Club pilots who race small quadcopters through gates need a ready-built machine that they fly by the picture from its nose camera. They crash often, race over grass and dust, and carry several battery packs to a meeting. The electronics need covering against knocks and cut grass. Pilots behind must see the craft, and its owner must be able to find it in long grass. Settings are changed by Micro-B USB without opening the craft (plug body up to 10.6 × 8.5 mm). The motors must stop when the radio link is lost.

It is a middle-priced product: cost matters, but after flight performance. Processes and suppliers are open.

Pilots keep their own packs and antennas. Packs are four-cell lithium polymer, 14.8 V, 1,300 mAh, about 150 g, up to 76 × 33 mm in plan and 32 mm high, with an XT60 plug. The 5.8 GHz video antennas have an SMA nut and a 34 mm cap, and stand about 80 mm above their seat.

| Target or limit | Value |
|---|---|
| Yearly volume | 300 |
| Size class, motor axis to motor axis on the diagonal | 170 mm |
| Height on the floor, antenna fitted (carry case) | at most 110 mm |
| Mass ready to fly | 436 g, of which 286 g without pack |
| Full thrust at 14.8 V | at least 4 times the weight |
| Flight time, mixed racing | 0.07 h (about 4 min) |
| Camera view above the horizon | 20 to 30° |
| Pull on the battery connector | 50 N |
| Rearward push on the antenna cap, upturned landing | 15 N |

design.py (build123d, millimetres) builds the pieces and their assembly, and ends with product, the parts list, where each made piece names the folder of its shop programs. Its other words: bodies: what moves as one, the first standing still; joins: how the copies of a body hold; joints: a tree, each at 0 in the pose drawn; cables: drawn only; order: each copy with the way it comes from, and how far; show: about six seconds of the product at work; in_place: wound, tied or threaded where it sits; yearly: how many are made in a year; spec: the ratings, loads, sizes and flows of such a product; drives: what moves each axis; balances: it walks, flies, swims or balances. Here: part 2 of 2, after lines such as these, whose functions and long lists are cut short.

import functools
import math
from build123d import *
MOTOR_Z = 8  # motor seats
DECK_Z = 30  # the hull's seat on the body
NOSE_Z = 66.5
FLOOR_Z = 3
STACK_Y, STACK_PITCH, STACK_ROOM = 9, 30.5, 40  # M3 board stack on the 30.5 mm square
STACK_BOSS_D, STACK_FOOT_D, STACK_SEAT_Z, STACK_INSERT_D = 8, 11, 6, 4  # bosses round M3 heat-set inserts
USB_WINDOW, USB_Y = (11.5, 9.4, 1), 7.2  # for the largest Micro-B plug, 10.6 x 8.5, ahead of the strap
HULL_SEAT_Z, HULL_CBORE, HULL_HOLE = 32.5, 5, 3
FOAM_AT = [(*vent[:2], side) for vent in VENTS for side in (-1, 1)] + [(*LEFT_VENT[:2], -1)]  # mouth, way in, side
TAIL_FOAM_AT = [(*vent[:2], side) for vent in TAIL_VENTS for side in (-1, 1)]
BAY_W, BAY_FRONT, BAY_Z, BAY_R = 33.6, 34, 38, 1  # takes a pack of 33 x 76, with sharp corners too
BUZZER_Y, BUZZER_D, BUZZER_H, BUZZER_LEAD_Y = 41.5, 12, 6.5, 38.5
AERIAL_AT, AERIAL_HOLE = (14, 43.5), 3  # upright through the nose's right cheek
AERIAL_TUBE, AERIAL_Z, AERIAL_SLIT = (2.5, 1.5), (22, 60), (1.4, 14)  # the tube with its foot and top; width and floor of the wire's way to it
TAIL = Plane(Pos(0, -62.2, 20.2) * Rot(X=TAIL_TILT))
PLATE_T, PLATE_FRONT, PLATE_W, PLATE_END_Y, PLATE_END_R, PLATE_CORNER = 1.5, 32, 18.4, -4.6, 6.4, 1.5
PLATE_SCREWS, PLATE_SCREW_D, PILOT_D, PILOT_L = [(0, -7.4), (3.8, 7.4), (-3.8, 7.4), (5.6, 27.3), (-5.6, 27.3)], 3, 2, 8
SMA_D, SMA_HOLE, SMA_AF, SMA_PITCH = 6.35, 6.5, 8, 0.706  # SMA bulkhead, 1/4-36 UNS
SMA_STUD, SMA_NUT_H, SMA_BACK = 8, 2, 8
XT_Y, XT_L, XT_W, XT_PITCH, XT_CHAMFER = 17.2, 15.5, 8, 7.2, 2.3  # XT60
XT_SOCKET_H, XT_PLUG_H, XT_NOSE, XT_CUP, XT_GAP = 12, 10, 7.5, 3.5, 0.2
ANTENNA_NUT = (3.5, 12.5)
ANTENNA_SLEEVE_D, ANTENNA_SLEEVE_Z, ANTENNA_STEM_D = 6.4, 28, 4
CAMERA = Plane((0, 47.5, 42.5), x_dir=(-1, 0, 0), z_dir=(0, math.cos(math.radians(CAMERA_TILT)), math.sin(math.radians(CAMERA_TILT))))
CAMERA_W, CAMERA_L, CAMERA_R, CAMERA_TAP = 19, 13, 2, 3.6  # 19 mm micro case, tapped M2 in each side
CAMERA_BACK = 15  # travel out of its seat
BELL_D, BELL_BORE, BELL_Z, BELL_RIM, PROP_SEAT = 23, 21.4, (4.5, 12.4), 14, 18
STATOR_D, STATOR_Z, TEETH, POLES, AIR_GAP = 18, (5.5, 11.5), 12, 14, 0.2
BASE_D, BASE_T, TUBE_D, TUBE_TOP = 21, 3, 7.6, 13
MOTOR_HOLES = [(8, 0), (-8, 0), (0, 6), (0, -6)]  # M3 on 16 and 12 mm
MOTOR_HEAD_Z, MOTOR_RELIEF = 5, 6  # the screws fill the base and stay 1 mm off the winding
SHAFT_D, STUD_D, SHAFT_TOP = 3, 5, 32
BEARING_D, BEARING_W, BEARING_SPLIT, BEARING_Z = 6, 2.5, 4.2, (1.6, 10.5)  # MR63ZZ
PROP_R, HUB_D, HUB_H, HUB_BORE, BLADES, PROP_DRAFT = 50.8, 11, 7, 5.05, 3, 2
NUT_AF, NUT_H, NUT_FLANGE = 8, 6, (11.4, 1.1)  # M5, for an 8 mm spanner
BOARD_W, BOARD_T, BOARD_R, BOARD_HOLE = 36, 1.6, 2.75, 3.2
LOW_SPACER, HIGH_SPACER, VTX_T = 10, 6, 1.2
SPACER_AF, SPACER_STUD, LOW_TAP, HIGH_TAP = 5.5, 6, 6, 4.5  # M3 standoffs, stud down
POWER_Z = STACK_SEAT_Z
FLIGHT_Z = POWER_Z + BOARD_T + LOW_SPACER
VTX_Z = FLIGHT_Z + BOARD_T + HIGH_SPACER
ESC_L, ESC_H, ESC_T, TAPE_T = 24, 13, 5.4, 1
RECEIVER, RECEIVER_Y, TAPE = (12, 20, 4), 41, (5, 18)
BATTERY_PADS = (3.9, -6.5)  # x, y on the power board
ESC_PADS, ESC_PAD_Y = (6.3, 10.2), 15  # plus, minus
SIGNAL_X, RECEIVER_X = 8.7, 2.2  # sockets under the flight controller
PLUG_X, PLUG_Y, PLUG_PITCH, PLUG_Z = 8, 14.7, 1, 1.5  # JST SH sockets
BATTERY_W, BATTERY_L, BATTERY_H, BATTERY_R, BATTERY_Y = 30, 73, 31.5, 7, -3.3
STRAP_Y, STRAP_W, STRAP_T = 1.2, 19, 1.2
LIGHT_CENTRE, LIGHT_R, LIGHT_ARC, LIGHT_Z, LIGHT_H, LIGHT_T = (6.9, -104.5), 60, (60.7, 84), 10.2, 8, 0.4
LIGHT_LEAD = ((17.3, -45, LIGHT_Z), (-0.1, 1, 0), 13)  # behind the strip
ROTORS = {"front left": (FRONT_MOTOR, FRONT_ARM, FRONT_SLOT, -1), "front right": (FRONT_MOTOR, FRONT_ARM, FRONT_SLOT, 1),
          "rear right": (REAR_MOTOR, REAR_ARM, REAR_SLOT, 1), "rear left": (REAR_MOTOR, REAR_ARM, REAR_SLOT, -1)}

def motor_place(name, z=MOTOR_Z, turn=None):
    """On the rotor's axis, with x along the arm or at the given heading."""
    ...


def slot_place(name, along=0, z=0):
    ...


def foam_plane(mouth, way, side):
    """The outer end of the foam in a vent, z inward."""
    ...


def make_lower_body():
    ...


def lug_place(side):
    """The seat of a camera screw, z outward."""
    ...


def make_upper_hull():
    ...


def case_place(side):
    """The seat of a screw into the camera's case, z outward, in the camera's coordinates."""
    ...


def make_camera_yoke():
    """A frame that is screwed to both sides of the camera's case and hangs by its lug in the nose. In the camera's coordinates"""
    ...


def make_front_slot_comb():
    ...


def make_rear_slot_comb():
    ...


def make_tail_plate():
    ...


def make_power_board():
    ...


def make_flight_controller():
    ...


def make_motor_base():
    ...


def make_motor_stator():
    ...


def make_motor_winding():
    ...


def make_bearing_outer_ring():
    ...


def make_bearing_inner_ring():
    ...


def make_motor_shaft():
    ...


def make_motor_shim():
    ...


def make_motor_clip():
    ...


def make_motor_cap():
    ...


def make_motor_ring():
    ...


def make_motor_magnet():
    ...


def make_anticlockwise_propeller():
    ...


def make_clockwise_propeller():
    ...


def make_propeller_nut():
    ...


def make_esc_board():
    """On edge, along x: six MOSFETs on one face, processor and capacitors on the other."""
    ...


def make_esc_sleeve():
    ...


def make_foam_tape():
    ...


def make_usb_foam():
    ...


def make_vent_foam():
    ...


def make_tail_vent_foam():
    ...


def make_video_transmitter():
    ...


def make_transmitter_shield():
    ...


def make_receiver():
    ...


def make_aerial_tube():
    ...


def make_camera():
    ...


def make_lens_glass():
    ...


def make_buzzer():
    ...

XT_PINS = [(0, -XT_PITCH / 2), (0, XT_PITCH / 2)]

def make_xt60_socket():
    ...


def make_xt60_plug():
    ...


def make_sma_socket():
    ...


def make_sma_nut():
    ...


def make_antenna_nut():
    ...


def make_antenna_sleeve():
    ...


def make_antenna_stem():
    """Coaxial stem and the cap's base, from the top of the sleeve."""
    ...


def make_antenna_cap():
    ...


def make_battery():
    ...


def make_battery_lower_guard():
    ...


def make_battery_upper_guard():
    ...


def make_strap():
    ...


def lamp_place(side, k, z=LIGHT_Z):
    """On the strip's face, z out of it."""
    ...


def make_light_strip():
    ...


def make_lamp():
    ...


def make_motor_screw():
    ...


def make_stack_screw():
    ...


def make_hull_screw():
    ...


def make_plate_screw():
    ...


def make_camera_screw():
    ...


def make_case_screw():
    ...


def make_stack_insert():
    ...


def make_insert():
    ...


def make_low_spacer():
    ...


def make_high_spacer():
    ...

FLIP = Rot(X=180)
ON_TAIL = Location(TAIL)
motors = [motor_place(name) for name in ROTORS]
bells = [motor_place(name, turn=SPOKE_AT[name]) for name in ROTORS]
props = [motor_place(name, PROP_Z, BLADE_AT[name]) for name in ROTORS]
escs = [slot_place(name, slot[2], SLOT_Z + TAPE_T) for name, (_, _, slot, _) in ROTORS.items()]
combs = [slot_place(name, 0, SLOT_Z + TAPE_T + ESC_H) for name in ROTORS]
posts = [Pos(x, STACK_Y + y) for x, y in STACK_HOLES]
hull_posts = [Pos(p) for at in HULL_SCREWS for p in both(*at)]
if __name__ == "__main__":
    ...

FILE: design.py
    pack, receiver = Pos(0, BATTERY_Y, BAY_Z), Pos(0, RECEIVER_Y, FLOOR_Z)
    antenna = ON_TAIL * Pos(Z=ANTENNA_SLEEVE_Z)
    copies = lambda shape, places: [place * shape for place in places]
    assembly = Compound(children=[
        Pos() * make_lower_body(),  # Lower body-1
        Pos() * make_upper_hull(),  # Upper hull-1
        ON_TAIL * make_tail_plate(),  # Tail plate-1
        props[0] * make_anticlockwise_propeller(),  # Red anticlockwise propeller-1
        props[1] * make_clockwise_propeller(),  # Red clockwise propeller-1
        props[2] * make_anticlockwise_propeller(),  # Black anticlockwise propeller-1
        props[3] * make_clockwise_propeller(),  # Black clockwise propeller-1
        *copies(make_propeller_nut(), [p * Pos(Z=HUB_H) for p in props]),  # Propeller nut
        *copies(make_motor_base(), motors),  # Motor base
        *copies(make_motor_stator(), motors),  # Motor stator
        *copies(make_motor_winding(), motors),  # Motor winding
        *copies(make_bearing_outer_ring(), [p * Pos(Z=z) for p in motors for z in BEARING_Z]),  # Bearing outer ring
        *copies(make_bearing_inner_ring(), [p * Pos(Z=z) for p in bells for z in BEARING_Z]),  # Bearing inner ring
        *copies(make_motor_shaft(), bells),  # Motor shaft
        *copies(make_motor_shim(), bells),  # Motor shim
        *copies(make_motor_clip(), bells),  # Motor clip
        *copies(make_motor_cap(), bells),  # Motor cap
        *copies(make_motor_ring(), bells),  # Motor ring
        *copies(make_motor_magnet(), [p * Rot(Z=k * 360 / POLES) for p in bells for k in range(POLES)]),  # Motor magnet
        *copies(make_motor_screw(), [motor_place(name, MOTOR_HEAD_Z) * Pos(at) * FLIP for name in ROTORS for at in MOTOR_HOLES]),  # Motor screw
        *copies(make_esc_board(), escs),  # Speed controller
        *copies(make_esc_sleeve(), escs),  # Controller sleeve
        *copies(make_front_slot_comb(), combs[:2]),  # Front slot comb
        *copies(make_rear_slot_comb(), combs[2:]),  # Rear slot comb
        *copies(make_foam_tape(), [p * Pos(ESC_L / 2, 0, -TAPE_T) for p in escs] + [receiver * Rot(Z=90)]),  # Foam tape
        Pos(STACK_ROOM / 2, STACK_Y + USB_Y, FLIGHT_Z + BOARD_T + 1.3) * make_usb_foam(),  # USB foam-1
        *copies(make_vent_foam(), [Location(foam_plane(*at)) for at in FOAM_AT]),  # Vent foam
        *copies(make_tail_vent_foam(), [Location(foam_plane(*at)) for at in TAIL_FOAM_AT]),  # Tail vent foam
        *copies(make_stack_insert(), [p * Pos(Z=STACK_SEAT_Z) for p in posts]),  # Stack insert
        Pos(0, STACK_Y, POWER_Z) * make_power_board(),  # Power board-1
        *copies(make_low_spacer(), [p * Pos(Z=POWER_Z + BOARD_T) for p in posts]),  # Low spacer
        Pos(0, STACK_Y, FLIGHT_Z) * make_flight_controller(),  # Flight controller-1
        *copies(make_high_spacer(), [p * Pos(Z=FLIGHT_Z + BOARD_T) for p in posts]),  # High spacer
        Pos(0, STACK_Y, VTX_Z) * make_video_transmitter(),  # Video transmitter-1
        Pos(0, STACK_Y, VTX_Z) * make_transmitter_shield(),  # Transmitter shield-1
        *copies(make_stack_screw(), [p * Pos(Z=VTX_Z + VTX_T) for p in posts]),  # Stack screw
        receiver * Pos(Z=TAPE_T) * make_receiver(),  # Receiver-1
        Pos(*AERIAL_AT, AERIAL_Z[0]) * make_aerial_tube(),  # Aerial tube-1
        Location(CAMERA) * make_camera(),  # Camera-1
        Location(CAMERA) * make_lens_glass(),  # Lens glass-1
        Location(CAMERA) * make_camera_yoke(),  # Camera yoke-1
        *copies(make_case_screw(), [Location(CAMERA) * case_place(side) for side in (-1, 1)]),  # Case screw
        *copies(make_camera_screw(), [lug_place(-1), lug_place(1)]),  # Camera screw
        Pos(0, BUZZER_Y, NOSE_Z - BUZZER_H) * make_buzzer(),  # Buzzer-1
        *copies(make_insert(), [p * Pos(Z=DECK_Z) for p in hull_posts]),  # Insert
        *copies(make_hull_screw(), [p * Pos(Z=HULL_SEAT_Z) for p in hull_posts]),  # Hull screw
        *copies(make_plate_screw(), [ON_TAIL * Pos(at) * Rot(Z=20) for at in PLATE_SCREWS]),  # Plate screw
        ON_TAIL * Pos(0, XT_Y) * make_xt60_socket(),  # XT60 socket-1
        ON_TAIL * Pos(0, XT_Y) * make_xt60_plug(),  # XT60 plug-1
        ON_TAIL * make_sma_socket(),  # SMA socket-1
        ON_TAIL * make_sma_nut(),  # SMA nut-1
        ON_TAIL * make_antenna_nut(),  # Antenna nut-1
        ON_TAIL * make_antenna_sleeve(),  # Antenna sleeve-1
        antenna * make_antenna_stem(),  # Antenna stem-1
        antenna * make_antenna_cap(),  # Antenna cap-1
        pack * make_battery(),  # Battery-1
        pack * make_battery_lower_guard(),  # Battery lower guard-1
        pack * make_battery_upper_guard(),  # Battery upper guard-1
        Pos(Y=STRAP_Y) * make_strap(),  # Strap-1
        *copies(make_light_strip(), [Pos(Z=LIGHT_Z), Pos(Z=LIGHT_Z) * Rot(Y=180)]),  # Light strip
        *copies(make_lamp(), [lamp_place(side, k) for side in (1, -1) for k in range(3)]),  # Lamp
    ])


def lead(d, colour, *points):
    """A wire on the frame through these points, heading from each one's neighbour before to its neighbour after."""
    points = [Vector(p) for p in points]
    ways = [(b - a).normalized() for a, b in zip(points, points[1:])]
    ways = [(a + b).normalized() for a, b in zip(ways[:1] + ways, ways + ways[-1:])]
    return {"d": d, "finish": f"{colour} rubber", "through": [["frame", [round(v, 2) for v in p], [round(v, 3) for v in w]] for p, w in zip(points, ways)]}


def ribbon(colours, *points):
    """Thin wires side by side, at the pitch of their plug. None is an empty way."""
    shifts = [(k - (len(colours) - 1) / 2) * PLUG_PITCH for k in range(len(colours))]
    return [lead(0.8, colour, *[Vector(p) + (shift, 0, 0) for p in points]) for colour, shift in zip(colours, shifts) if colour]


def loop(y, low, high, way):
    """Half a turn from one board's edge to the next one's."""
    r, edge = (high - low) / 2, STACK_Y + way * (BOARD_W / 2 + 0.8)
    turn = [(0, edge + way * r * math.sin(a), low + r - r * math.cos(a)) for a in (k * math.pi / 4 for k in range(5))]
    return [(0, STACK_Y + way * y, low), *turn, (0, STACK_Y + way * y, high)]


def arm_leads(name):
    """Three phases to the motor, the supply pair to the power board, the signal pair to the flight controller."""
    (_, y), _, (length, offset, start), side = ROTORS[name]
    way, end, exit_z = math.copysign(1, y), start + ESC_L, MOTOR_Z + 1.7
    at = lambda along, across, z: (slot_place(name) * Pos(along, side * across, z)).position
    pad = lambda x, y, z: (side * x, STACK_Y + way * y, z)
    rim = lambda across: math.sqrt((BASE_D / 2) ** 2 - (offset + across) ** 2)  # the phases leave the motor's base, well under its bell
    leads = [lead(1.7, "black", at(rim(1.8 * k), 1.8 * k, exit_z), at(13, 1.7 * k, exit_z + 0.1), at(start, 0.9 * k, exit_z + 1 + 1.5 * k)) for k in (-1, 0, 1)]
    across, bend, swing = (-3.2, 3, 4.8) if way > 0 else (0, 1.2, 7)
    for x, colour, z in zip(ESC_PADS, ("red", "black"), (10.4, 8)):
        land = POWER_Z + BOARD_T + 0.9
        leads.append(lead(1.8, colour, at(end, 0, z), at(length + 8, across, z), pad(x + bend, ESC_PAD_Y + swing, (z + land) / 2), pad(x, ESC_PAD_Y, land)))
    for colour, apart in (("white", -side * PLUG_PITCH / 2), ("black", side * PLUG_PITCH / 2)):
        x = SIGNAL_X + way * apart
        leads.append(lead(0.8, colour, at(end, apart, 13), at(length + 8, across + apart, 13), pad(x + bend, PLUG_Y + swing + way * apart, 13), pad(x, PLUG_Y + 2.6, UNDER_Z), pad(x, PLUG_Y, UNDER_Z)))
    return leads


def light_leads(side):
    mouth, way = Vector(LIGHT_LEAD[0]), Vector(LIGHT_LEAD[1])
    points = [mouth, mouth + way * 4, mouth + way * 8.5, (14.3, -30, 10.5), (9, -22, 14), (PLUG_X, -13, SOCKET_Z - 0.5), (PLUG_X, STACK_Y - PLUG_Y + 1.5, SOCKET_Z)]
    return ribbon(("red", "black", "white"), *[(side * p.X, p.Y, p.Z) for p in map(Vector, points)])


def of(name, *numbers):
    return [f"{name}-{n}" for n in numbers]


def put(names, way, travel):
    return {"put": names, "from": list(way), "travel": travel}


def rotor_copies(k):
    return ([f"Motor {part}-{k}" for part in ("shaft", "shim", "clip", "cap", "ring")] + of("Bearing inner ring", 2 * k - 1, 2 * k)
            + of("Motor magnet", *range(POLES * (k - 1) + 1, POLES * k + 1)))


def stator_copies(k):
    return [f"Motor {part}-{k}" for part in ("base", "stator", "winding")] + of("Bearing outer ring", 2 * k - 1, 2 * k)


def bought(name, material, finish, grams, *threads):
    entry = {"bought": name, "material": material, "finish": finish, "grams": grams}
    if threads:
        entry["threads"] = [{"male": male, "d": d, "pitch": pitch, "from": list(a), "to": list(b)} for male, d, pitch, a, b in threads]
    return entry


def spacer(length, tapped, grams):
    return bought(f"male-female hexagon standoff M3 x {length} + {SPACER_STUD}, {SPACER_AF} across flats, aluminium", "aluminium", "black anodised", grams,
                  (True, 3, 0.5, (0, 0, 0), (0, 0, -SPACER_STUD)), (False, 3, 0.5, (0, 0, length), (0, 0, length - tapped)))


SOCKET_Z, UNDER_Z = FLIGHT_Z + BOARD_T + PLUG_Z, FLIGHT_Z - PLUG_Z
PACK_REAR, PACK_LEAD_Z = BATTERY_Y - BATTERY_L / 2, BAY_Z + BATTERY_H - 3.5
MINUS_WELL, PLUS_WELL = [TAIL.from_local_coords((0, XT_Y + y, XT_PLUG_H - 3)) for _, y in XT_PINS]
MINUS_CUP, PLUS_CUP = [TAIL.from_local_coords((0, XT_Y + y + 1.7, -XT_SOCKET_H - XT_CUP + 1.2)) for _, y in XT_PINS]
UP, DOWN, OFF_TAIL, FOUR = (0, 0, 1), (0, 0, -1), TAIL.z_dir, (1, 2, 3, 4)
PROPS = ["Red anticlockwise propeller-1", "Red clockwise propeller-1", "Black anticlockwise propeller-1", "Black clockwise propeller-1"]
INSERTS = of("Insert", *FOUR) + of("Stack insert", *FOUR)
COMBS = of("Front slot comb", 1, 2) + of("Rear slot comb", 1, 2)  # in the order of the rotors
FOAMS = list(zip(of("Vent foam", *range(1, len(FOAM_AT) + 1)) + of("Tail vent foam", *range(1, len(TAIL_FOAM_AT) + 1)), FOAM_AT + TAIL_FOAM_AT))
MOTOR = "brushless outrunner motor 1806, 2900 KV, 16.8 V 20 A, M5 shaft"
ESC = "brushless speed controller 20 A, 2 to 4 cells, sleeved"
VTX = "video transmitter module 5.8 GHz, 25 to 600 mW, 7 to 24 V, channel and power set by serial line"
CAM = "FPV camera 19 mm, 5 V, M12 lens"
ANTENNA = "mushroom antenna 5.8 GHz, SMA"
PACK = "lithium polymer battery pack 4S 14.8 V 1300 mAh 75C"
LIGHTS = "LED strip WS2812B-V5 5 V 0.3 W, three lamps, self-adhesive"


def turns(left_front, right_front, right_rear, left_rear):
    """Whole turns of each rotor, each in its own sense."""
    return dict(zip(ROTORS, (360 * left_front, -360 * right_front, 360 * right_rear, -360 * left_rear)))


product = {
    "name": "170 mm FPV racing quadcopter",
    "yearly": 300,
    "pieces": {
        "Lower body": {"folder": "lower_body", "material": "PA12", "finish": "#f08010 plastic"},
        "Upper hull": {"folder": "upper_hull", "material": "PA12", "finish": "#f08010 plastic"},
        "Camera yoke": {"folder": "camera_yoke", "material": "PA12", "finish": "black plastic"},
        "Front slot comb": {"folder": "front_slot_comb", "material": "PA12", "finish": "black plastic"},
        "Rear slot comb": {"folder": "rear_slot_comb", "material": "PA12", "finish": "black plastic"},
        "Tail plate": {"folder": "tail_plate", "material": "aluminium 7075-T6", "finish": "black anodised"},
        "Power board": {"folder": "power_board", "material": "FR4", "finish": "black plastic"},
        "Flight controller": {"folder": "flight_controller", "material": "FR4", "finish": "black plastic"},
        **{f"{colour} {hand} propeller": bought(f"propeller 4 x 2 inch, three blades, {hand}, 5 mm bore, balanced", "PC", finish, 2.65)
           for colour, finish in (("Red", "#d81a20 plastic"), ("Black", "#2c2c2c plastic")) for hand in ("anticlockwise", "clockwise")},
        "Propeller nut": bought("flanged nylon-insert lock nut M5, aluminium", "aluminium", "#b01018 paint", 0.6, (False, STUD_D, 0.8, (0, 0, 0), (0, 0, NUT_H))),
        "Motor base": bought(MOTOR, "aluminium 7075", "black anodised", 2.6, *[(False, 3, 0.5, (*at, 0), (*at, BASE_T)) for at in MOTOR_HOLES]),
        "Motor stator": bought(MOTOR, "electrical steel", "#242426 paint", 4.0),
        "Motor winding": bought(MOTOR, "copper", "#58301a paint", 3.0),
        "Bearing outer ring": bought(MOTOR, "bearing steel", "steel", 0.2),
        "Bearing inner ring": bought(MOTOR, "bearing steel", "steel", 0.1),
        "Motor shaft": bought(MOTOR, "stainless steel", "chrome", 2.8, (True, STUD_D, 0.8, (0, 0, PROP_SEAT), (0, 0, SHAFT_TOP))),
        "Motor shim": bought(MOTOR, "brass", "brass", 0.02),
        "Motor clip": bought(MOTOR, "spring steel", "blackened steel", 0.05),
        "Motor cap": bought(MOTOR, "aluminium 7075", "black anodised", 1.1),
        "Motor ring": bought(MOTOR, "steel", "#303032 paint", 2.8),
        "Motor magnet": bought(MOTOR, "neodymium", "nickel", 0.25),
        # 0.2 N m with threadlocker: 330 N on 28 mm2 of nylon, 12 MPa
        "Motor screw": bought("flanged button head screw M3 x 6", "steel", "blackened steel", 0.6, (True, 3, 0.5, (0, 0, 0), (0, 0, -6))),
        "Speed controller": bought(ESC, "FR4", "black plastic", 3.6),
        "Controller sleeve": bought(ESC, "PVC", "black plastic", 0.4),
        "Foam tape": bought("double-sided foam tape 5 x 1", "foam", "black foam", 0.02),
        "USB foam": bought("open-pored filter foam block 12 x 10 x 5", "foam", "black foam", 0.02),
        "Vent foam": bought("open-pored filter foam plug 4 x 3", "foam", "black foam", 0.001),
        "Tail vent foam": bought("open-pored filter foam plug 2.5 x 3", "foam", "black foam", 0.001),
        "Stack insert": {"bought": "INSERT M3x4"},
        "Low spacer": spacer(LOW_SPACER, LOW_TAP, 0.7),
        "High spacer": spacer(HIGH_SPACER, HIGH_TAP, 0.45),
        "Stack screw": {"bought": "ISO7380 M3x5"},  # set with threadlocker, like the standoffs
        "Video transmitter": bought(VTX, "FR4", "black plastic", 4),
        "Transmitter shield": bought(VTX, "nickel silver", "nickel", 2),
        "Receiver": bought("radio receiver module 2.4 GHz, two-way serial, bound by command, 4 to 6 V, sleeved", "FR4", "blue plastic", 1.6),
        "Aerial tube": bought("aerial guide tube 2.5 x 1.5, nylon", "nylon", "black plastic", 0.13),
        "Camera": bought(CAM, "ABS", "black plastic", 9, *[(False, 2, 0.4, (side * CAMERA_W / 2, 0, 0), (side * (CAMERA_W / 2 - CAMERA_TAP), 0, 0)) for side in (-1, 1)]),
        "Lens glass": bought(CAM, "glass", "clear", 0.1),
        "Case screw": bought("wafer head screw M2 x 4", "steel", "blackened steel", 0.14, (True, 2, 0.4, (0, 0, 0), (0, 0, -4))),
        "Camera screw": {"bought": "TAPPING 2x6"},
        "Buzzer": bought("active buzzer 12 mm, 5 V 30 mA", "PBT", "black plastic", 1.5),
        "Insert": {"bought": "INSERT M2.5x4"},
        "Hull screw": {"bought": "ISO4762 M2.5x8"},  # set with threadlocker
        "Plate screw": {"bought": "TAPPING 2.5x8"},
        "XT60 socket": bought("XT60 panel connector, male, flanged, 60 A steady, 120 A in bursts", "nylon", "#e0c810 plastic", 3.2),
        "XT60 plug": bought("XT60 connector, female, 60 A steady, 120 A in bursts", "nylon", "#e0c810 plastic", 3.4),
        "SMA socket": bought("SMA bulkhead socket on RG178 lead", "brass", "gold", 2.4, (True, SMA_D, SMA_PITCH, (0, 0, -PLATE_T), (0, 0, SMA_STUD))),
        "SMA nut": bought("SMA panel nut 1/4-36", "brass", "gold", 0.4, (False, SMA_D, SMA_PITCH, (0, 0, 0), (0, 0, SMA_NUT_H))),
        "Antenna nut": bought(ANTENNA, "brass", "gold", 2.4, (False, SMA_D, SMA_PITCH, (0, 0, ANTENNA_NUT[0]), (0, 0, SMA_STUD))),
        "Antenna sleeve": bought(ANTENNA, "PVC", "#2c2c2c plastic", 1),
        "Antenna stem": bought(ANTENNA, "ABS", "#d83038 plastic", 4.6),
        "Antenna cap": bought(ANTENNA, "ABS", "#2c2c2c plastic", 2),
        "Battery": bought(PACK, "lithium polymer", "black plastic", 143),
        "Battery lower guard": bought(PACK, "aluminium", "aluminium", 3),
        "Battery upper guard": bought(PACK, "aluminium", "aluminium", 4),
        "Strap": bought("hook-and-loop battery strap 19 x 270, rubber-faced", "fabric", "#48484a fabric", 3),
        "Light strip": bought(LIGHTS, "polyimide", "light grey plastic", 0.5),
        "Lamp": bought(LIGHTS, "silicone", "#ff2020 plastic", 0.02),
    },
    "bodies": {"frame": ["Lower body-1"],
               **{f"{name} rotor": [PROPS[k - 1], f"Propeller nut-{k}", *rotor_copies(k)] for k, name in enumerate(ROTORS, 1)}},
    "joins": [*[[insert, "Lower body-1", "press"] for insert in INSERTS],  # knurled and melted in
              *[[tape, "Lower body-1", "glue"] for tape in of("Foam tape", *FOUR, 5)],
              *[[f"Foam tape-{k}", f"Controller sleeve-{k}", "glue"] for k in FOUR],
              *[[f"Speed controller-{k}", f"Controller sleeve-{k}", "glue"] for k in FOUR],  # shrunk on
              *[[comb, f"Controller sleeve-{k}", "glue"] for k, comb in enumerate(COMBS, 1)],
              *[[foam, "Lower body-1", "glue"] for foam, _ in FOAMS],
              ["USB foam-1", "Lower body-1", "press"],  # squeezed into the window, and a hand pulls it
              *[[f"Motor cap-{k}", f"Motor shaft-{k}", "press"] for k in FOUR],
              ["Lens glass-1", "Camera-1", "glue"],  # held by a ring inside the lens
              *[[f"Battery {face} guard-1", "Battery-1", "glue"] for face in ("lower", "upper")],  # bound in the pack's wrap
              ["Foam tape-5", "Receiver-1", "glue"],
              *[[strip, "Lower body-1", "glue"] for strip in of("Light strip", 1, 2)],
              *[[f"Lamp-{k + 1}", f"Light strip-{k // 3 + 1}", "glue"] for k in range(6)],  # potted in their packages
              ["Buzzer-1", "Upper hull-1", "glue"],
              ["Aerial tube-1", "Lower body-1", "glue"],
              ["XT60 plug-1", "XT60 socket-1", "press"],  # its sprung contacts grip, and a hand pulls it
              ["Strap-1", "Battery upper guard-1", "tie"],  # drawn tight and closed by hook and loop
              ["Strap-1", "Lower body-1", "tie"]],
    "joints": [{"name": name, "type": "hinge", "on": "frame", "moves": f"{name} rotor", "at": list(motor_place(name).position), "axis": list(UP)} for name in ROTORS],
    # 2900 rpm a volt: 0.0033 N m an ampere, 12 A steady and 20 A at most, 42,900 rpm unloaded on 14.8 V
    # A propeller takes 0.009 N m and 3.6 A in a hover, at 15,500 rpm. Full throttle, flown in bursts of seconds, takes 0.046 N m and 15 A on 14.8 V
    #   (36,400 rpm, 6.6 N), and 0.059 N m and 18.8 A on a full pack's 16.8 V before it sags (40,600 rpm, 8.4 N)
    "drives": [{"joint": name, "by": [f"Motor stator-{k}", f"Motor ring-{k}"], "rated": 0.04, "peak": 0.066, "speed": 42900 * 6, "brake": False} for k, name in enumerate(ROTORS, 1)],
    "balances": True,
    # Battery rail, 14.8 to 16.8 V, 60 to 75 A in bursts: pack, XT60 (the isolator), 14 AWG to the power board with its 440 uF of low-ESR capacitors,
    #   20 AWG pairs to four 20 A speed controllers, three 22 AWG phases from each to its motor. As on all racers it has no fuse and the pack no
    #   protection board; the buzzer warns of low voltage, and the pack is charged off the craft.
    # Two fused branches of it reach the flight controller by the only five-way plug: 0.2 A behind 1.1 A for the 5 V converter and the voltage divider,
    #   and 0.3 A behind 0.75 A for the video transmitter, which has the only four-way plug.
    # 5 V rail, 0.5 A of 2 A, from the power board's converter: camera, buzzer and both light strips. All three-way plugs are 5 V, ground, signal.
    # Logic rail, 4.6 V, 0.15 A, through one diode from the 5 V rail and one from USB, which thus feeds nothing else: receiver and 3.3 V regulator.
    # 3.3 V rail, 0.06 A of 0.6 A: processor and gyroscope.
    # Signals: the receiver's serial line arms and stops the motors; outputs 1 to 4 drive the speed controllers by their white and black pairs;
    #   video runs from the camera across the flight controller to the transmitter, and by coaxial lead to the tail antenna; the green wire sets
    #   the transmitter's channel and power from the pilot's radio. The receiver's aerial stands in its tube, inside the nose.
    # The leads are drawn without their plugs and the slack by which hull and boards lift off (25 mm on each supply pair, in its arm's hollow)
    "cables": [
        lead(3.8, "#a82830", (-2.3, PACK_REAR, PACK_LEAD_Z), (-1, -45.5, 66), (1.2, -51.6, 64.2), (2.3, -55.5, 58), (1.3, -55, 51), (0, -51.5, 43.5), PLUS_WELL),
        lead(3.8, "black", (2.3, PACK_REAR, PACK_LEAD_Z), (6, -45.5, 66.5), (9.4, -52.2, 65.2), (10, -58, 59), (6.5, -62.5, 51.5), (1.5, -57.5, 41.5), MINUS_WELL),
        lead(3.5, "red", PLUS_CUP, (2, -26, 12.6), (BATTERY_PADS[0], -12, 10.2), (BATTERY_PADS[0], STACK_Y + BATTERY_PADS[1], POWER_Z + BOARD_T + 1.75)),
        lead(3.5, "black", MINUS_CUP, (-2, -30, 10.5), (-BATTERY_PADS[0], -12, 10), (-BATTERY_PADS[0], STACK_Y + BATTERY_PADS[1], POWER_Z + BOARD_T + 1.75)),
        *[wire for name in ROTORS for wire in arm_leads(name)],
        *ribbon(("white", "black", "orange", "black", "red"), *loop(PLUG_Y, POWER_Z + BOARD_T + PLUG_Z, SOCKET_Z, 1)),
        *ribbon(("red", "black", "yellow", "green"), *loop(PLUG_Y, SOCKET_Z, VTX_Z + VTX_T + 0.4, -1)),
        *ribbon(("yellow", "black", "red"), (-PLUG_X, STACK_Y + PLUG_Y, SOCKET_Z), (-PLUG_X, 29, SOCKET_Z + 0.5), (-5.5, 35, 24), (-2, 39.5, 32.5), CAMERA.from_local_coords((0, -4, -CAMERA_L / 2))),
        *ribbon(("black", None, "red"), (PLUG_X, STACK_Y + PLUG_Y, SOCKET_Z), (PLUG_X, 28.5, SOCKET_Z + 0.5), (6, 34, 25), (3, 35.2, 38), (0.5, 35.4, 49), (0, 37.8, 55), (0, BUZZER_LEAD_Y, NOSE_Z - BUZZER_H)),
        *ribbon(("red", "black", "white"), (4, RECEIVER_Y - 5, FLOOR_Z + TAPE_T + RECEIVER[2]), (3.9, 34, 11.5), (2.8, 29.5, UNDER_Z), (RECEIVER_X, STACK_Y + PLUG_Y, UNDER_Z)),
        *light_leads(1), *light_leads(-1),
        lead(1, "black", (3, AERIAL_AT[1], FLOOR_Z + TAPE_T + RECEIVER[2]), (8, AERIAL_AT[1], 13), (12.6, AERIAL_AT[1], 17.5), (*AERIAL_AT, AERIAL_Z[0] - 0.5),
             (*AERIAL_AT, AERIAL_Z[0] + 2), (*AERIAL_AT, AERIAL_Z[1] - 2)),
        lead(1.8, "#b07850", TAIL.from_local_coords((0, 0, -PLATE_T - SMA_BACK)), (0, -54, 7.6), (0, -47, 4.6), (0, -34, 4.5), (0, -25, 6.5), (0, -19, 13),
             (-2, -16.8, 20.5), (-3.2, -14, 25), (-3.8, -10, 27.3), (-4, STACK_Y - 15, VTX_Z + VTX_T + 1.6)),
    ],
    "order": [
        {"put": ["Lower body-1"]},
        put(INSERTS, UP, 30),
        *[put([foam], -foam_plane(*at).z_dir, 10) for foam, at in FOAMS],
        put(of("Foam tape", *FOUR, 5), UP, 35),
        # Each motor is soldered to its speed controller on the bench. With the controller's other leads drawn through the arm, the two go down
        # the open slot together, and come out together for a repair
        *[step for k in FOUR for step in (put([*stator_copies(k), *rotor_copies(k), f"Speed controller-{k}", f"Controller sleeve-{k}"], UP, 35),
                                          put([COMBS[k - 1]], UP, 35),
                                          put(of("Motor screw", *range(4 * k - 3, 4 * k + 1)), DOWN, 12))],
        put(["XT60 socket-1"], OFF_TAIL, 25),  # with its leads soldered on and sleeved
        put(["Power board-1"], UP, 30),  # its ten leads are soldered above the deck, before it is lowered
        put(of("Low spacer", *FOUR), UP, 30),
        put(["Receiver-1"], UP, 35),
        put(["Aerial tube-1"], UP, 15),  # over the aerial, which goes down the slit beside it
        put(["Light strip-1", *of("Lamp", 1, 2, 3)], (-0.1, -1, 0), 35),
        put(["Light strip-2", *of("Lamp", 4, 5, 6)], (0.1, -1, 0), 35),
        put(["Flight controller-1"], UP, 25),  # its underside sockets are plugged before it is lowered
        put(of("High spacer", *FOUR), UP, 20),
        put(["Video transmitter-1", "Transmitter shield-1"], UP, 20),
        put(of("Stack screw", *FOUR), UP, 15),
        {"group": "tail", "steps": [{"put": ["Tail plate-1"]}, put(["SMA socket-1"], -OFF_TAIL, 15), put(["SMA nut-1"], OFF_TAIL, 12)]},
        put(["@tail"], OFF_TAIL, 25),
        put(of("Plate screw", *FOUR, 5), OFF_TAIL, 15),
        {"group": "camera", "steps": [{"put": ["Camera-1", "Lens glass-1"]}, put(["Camera yoke-1"], CAMERA.z_dir, 26),
                                      put(["Case screw-1"], -CAMERA.x_dir, 8), put(["Case screw-2"], CAMERA.x_dir, 8)]},
        {"group": "hull", "steps": [{"put": ["Upper hull-1"]},
                                    {"put": ["@camera"], "path": [list(CAMERA.z_dir * -CAMERA_BACK), [0, 0, -35]]},
                                    put(["Camera screw-1"], (-1, 0, 0), 20), put(["Camera screw-2"], (1, 0, 0), 20), put(["Buzzer-1"], UP, 12)]},
        put(["@hull"], UP, 35),  # down over the aerial's tube
        put(of("Hull screw", *FOUR), UP, 45),
        put(["USB foam-1"], (1, 0, 0), 15),
        put([f"Antenna {part}-1" for part in ("nut", "sleeve", "stem", "cap")], OFF_TAIL, 15),
        put(PROPS, UP, 20),
        put(of("Propeller nut", *FOUR), UP, 12),
        put(["Battery-1", "Battery lower guard-1", "Battery upper guard-1"], UP, 40),
        {"put": ["Strap-1"], "in_place": "wound"},  # an open strap laid round pack and body, drawn closed
        put(["XT60 plug-1"], OFF_TAIL, 15),
    ],
    "show": [{"light": True, "seconds": 0.5},
             {"move": turns(1, 1, 1, 1), "seconds": 1.2},
             {"move": turns(6, 6, 6, 6), "seconds": 1.7, "steady": True},
             {"move": turns(11, 9, 9, 11), "seconds": 1.3, "steady": True},
             {"move": turns(16, 12, 14, 14), "seconds": 1.3, "steady": True}],
    "spec": {"grams": 286 + 150, "volts": 14.8, "run_hours": 0.07,
             "loads": [*[{"on": base, "newtons": 8.4, "way": list(UP)} for base in of("Motor base", *FOUR)],
                       {"on": "XT60 socket-1", "newtons": 50, "way": list(OFF_TAIL)}, {"on": "Antenna cap-1", "newtons": 15, "way": [0, -1, 0]}]},
}
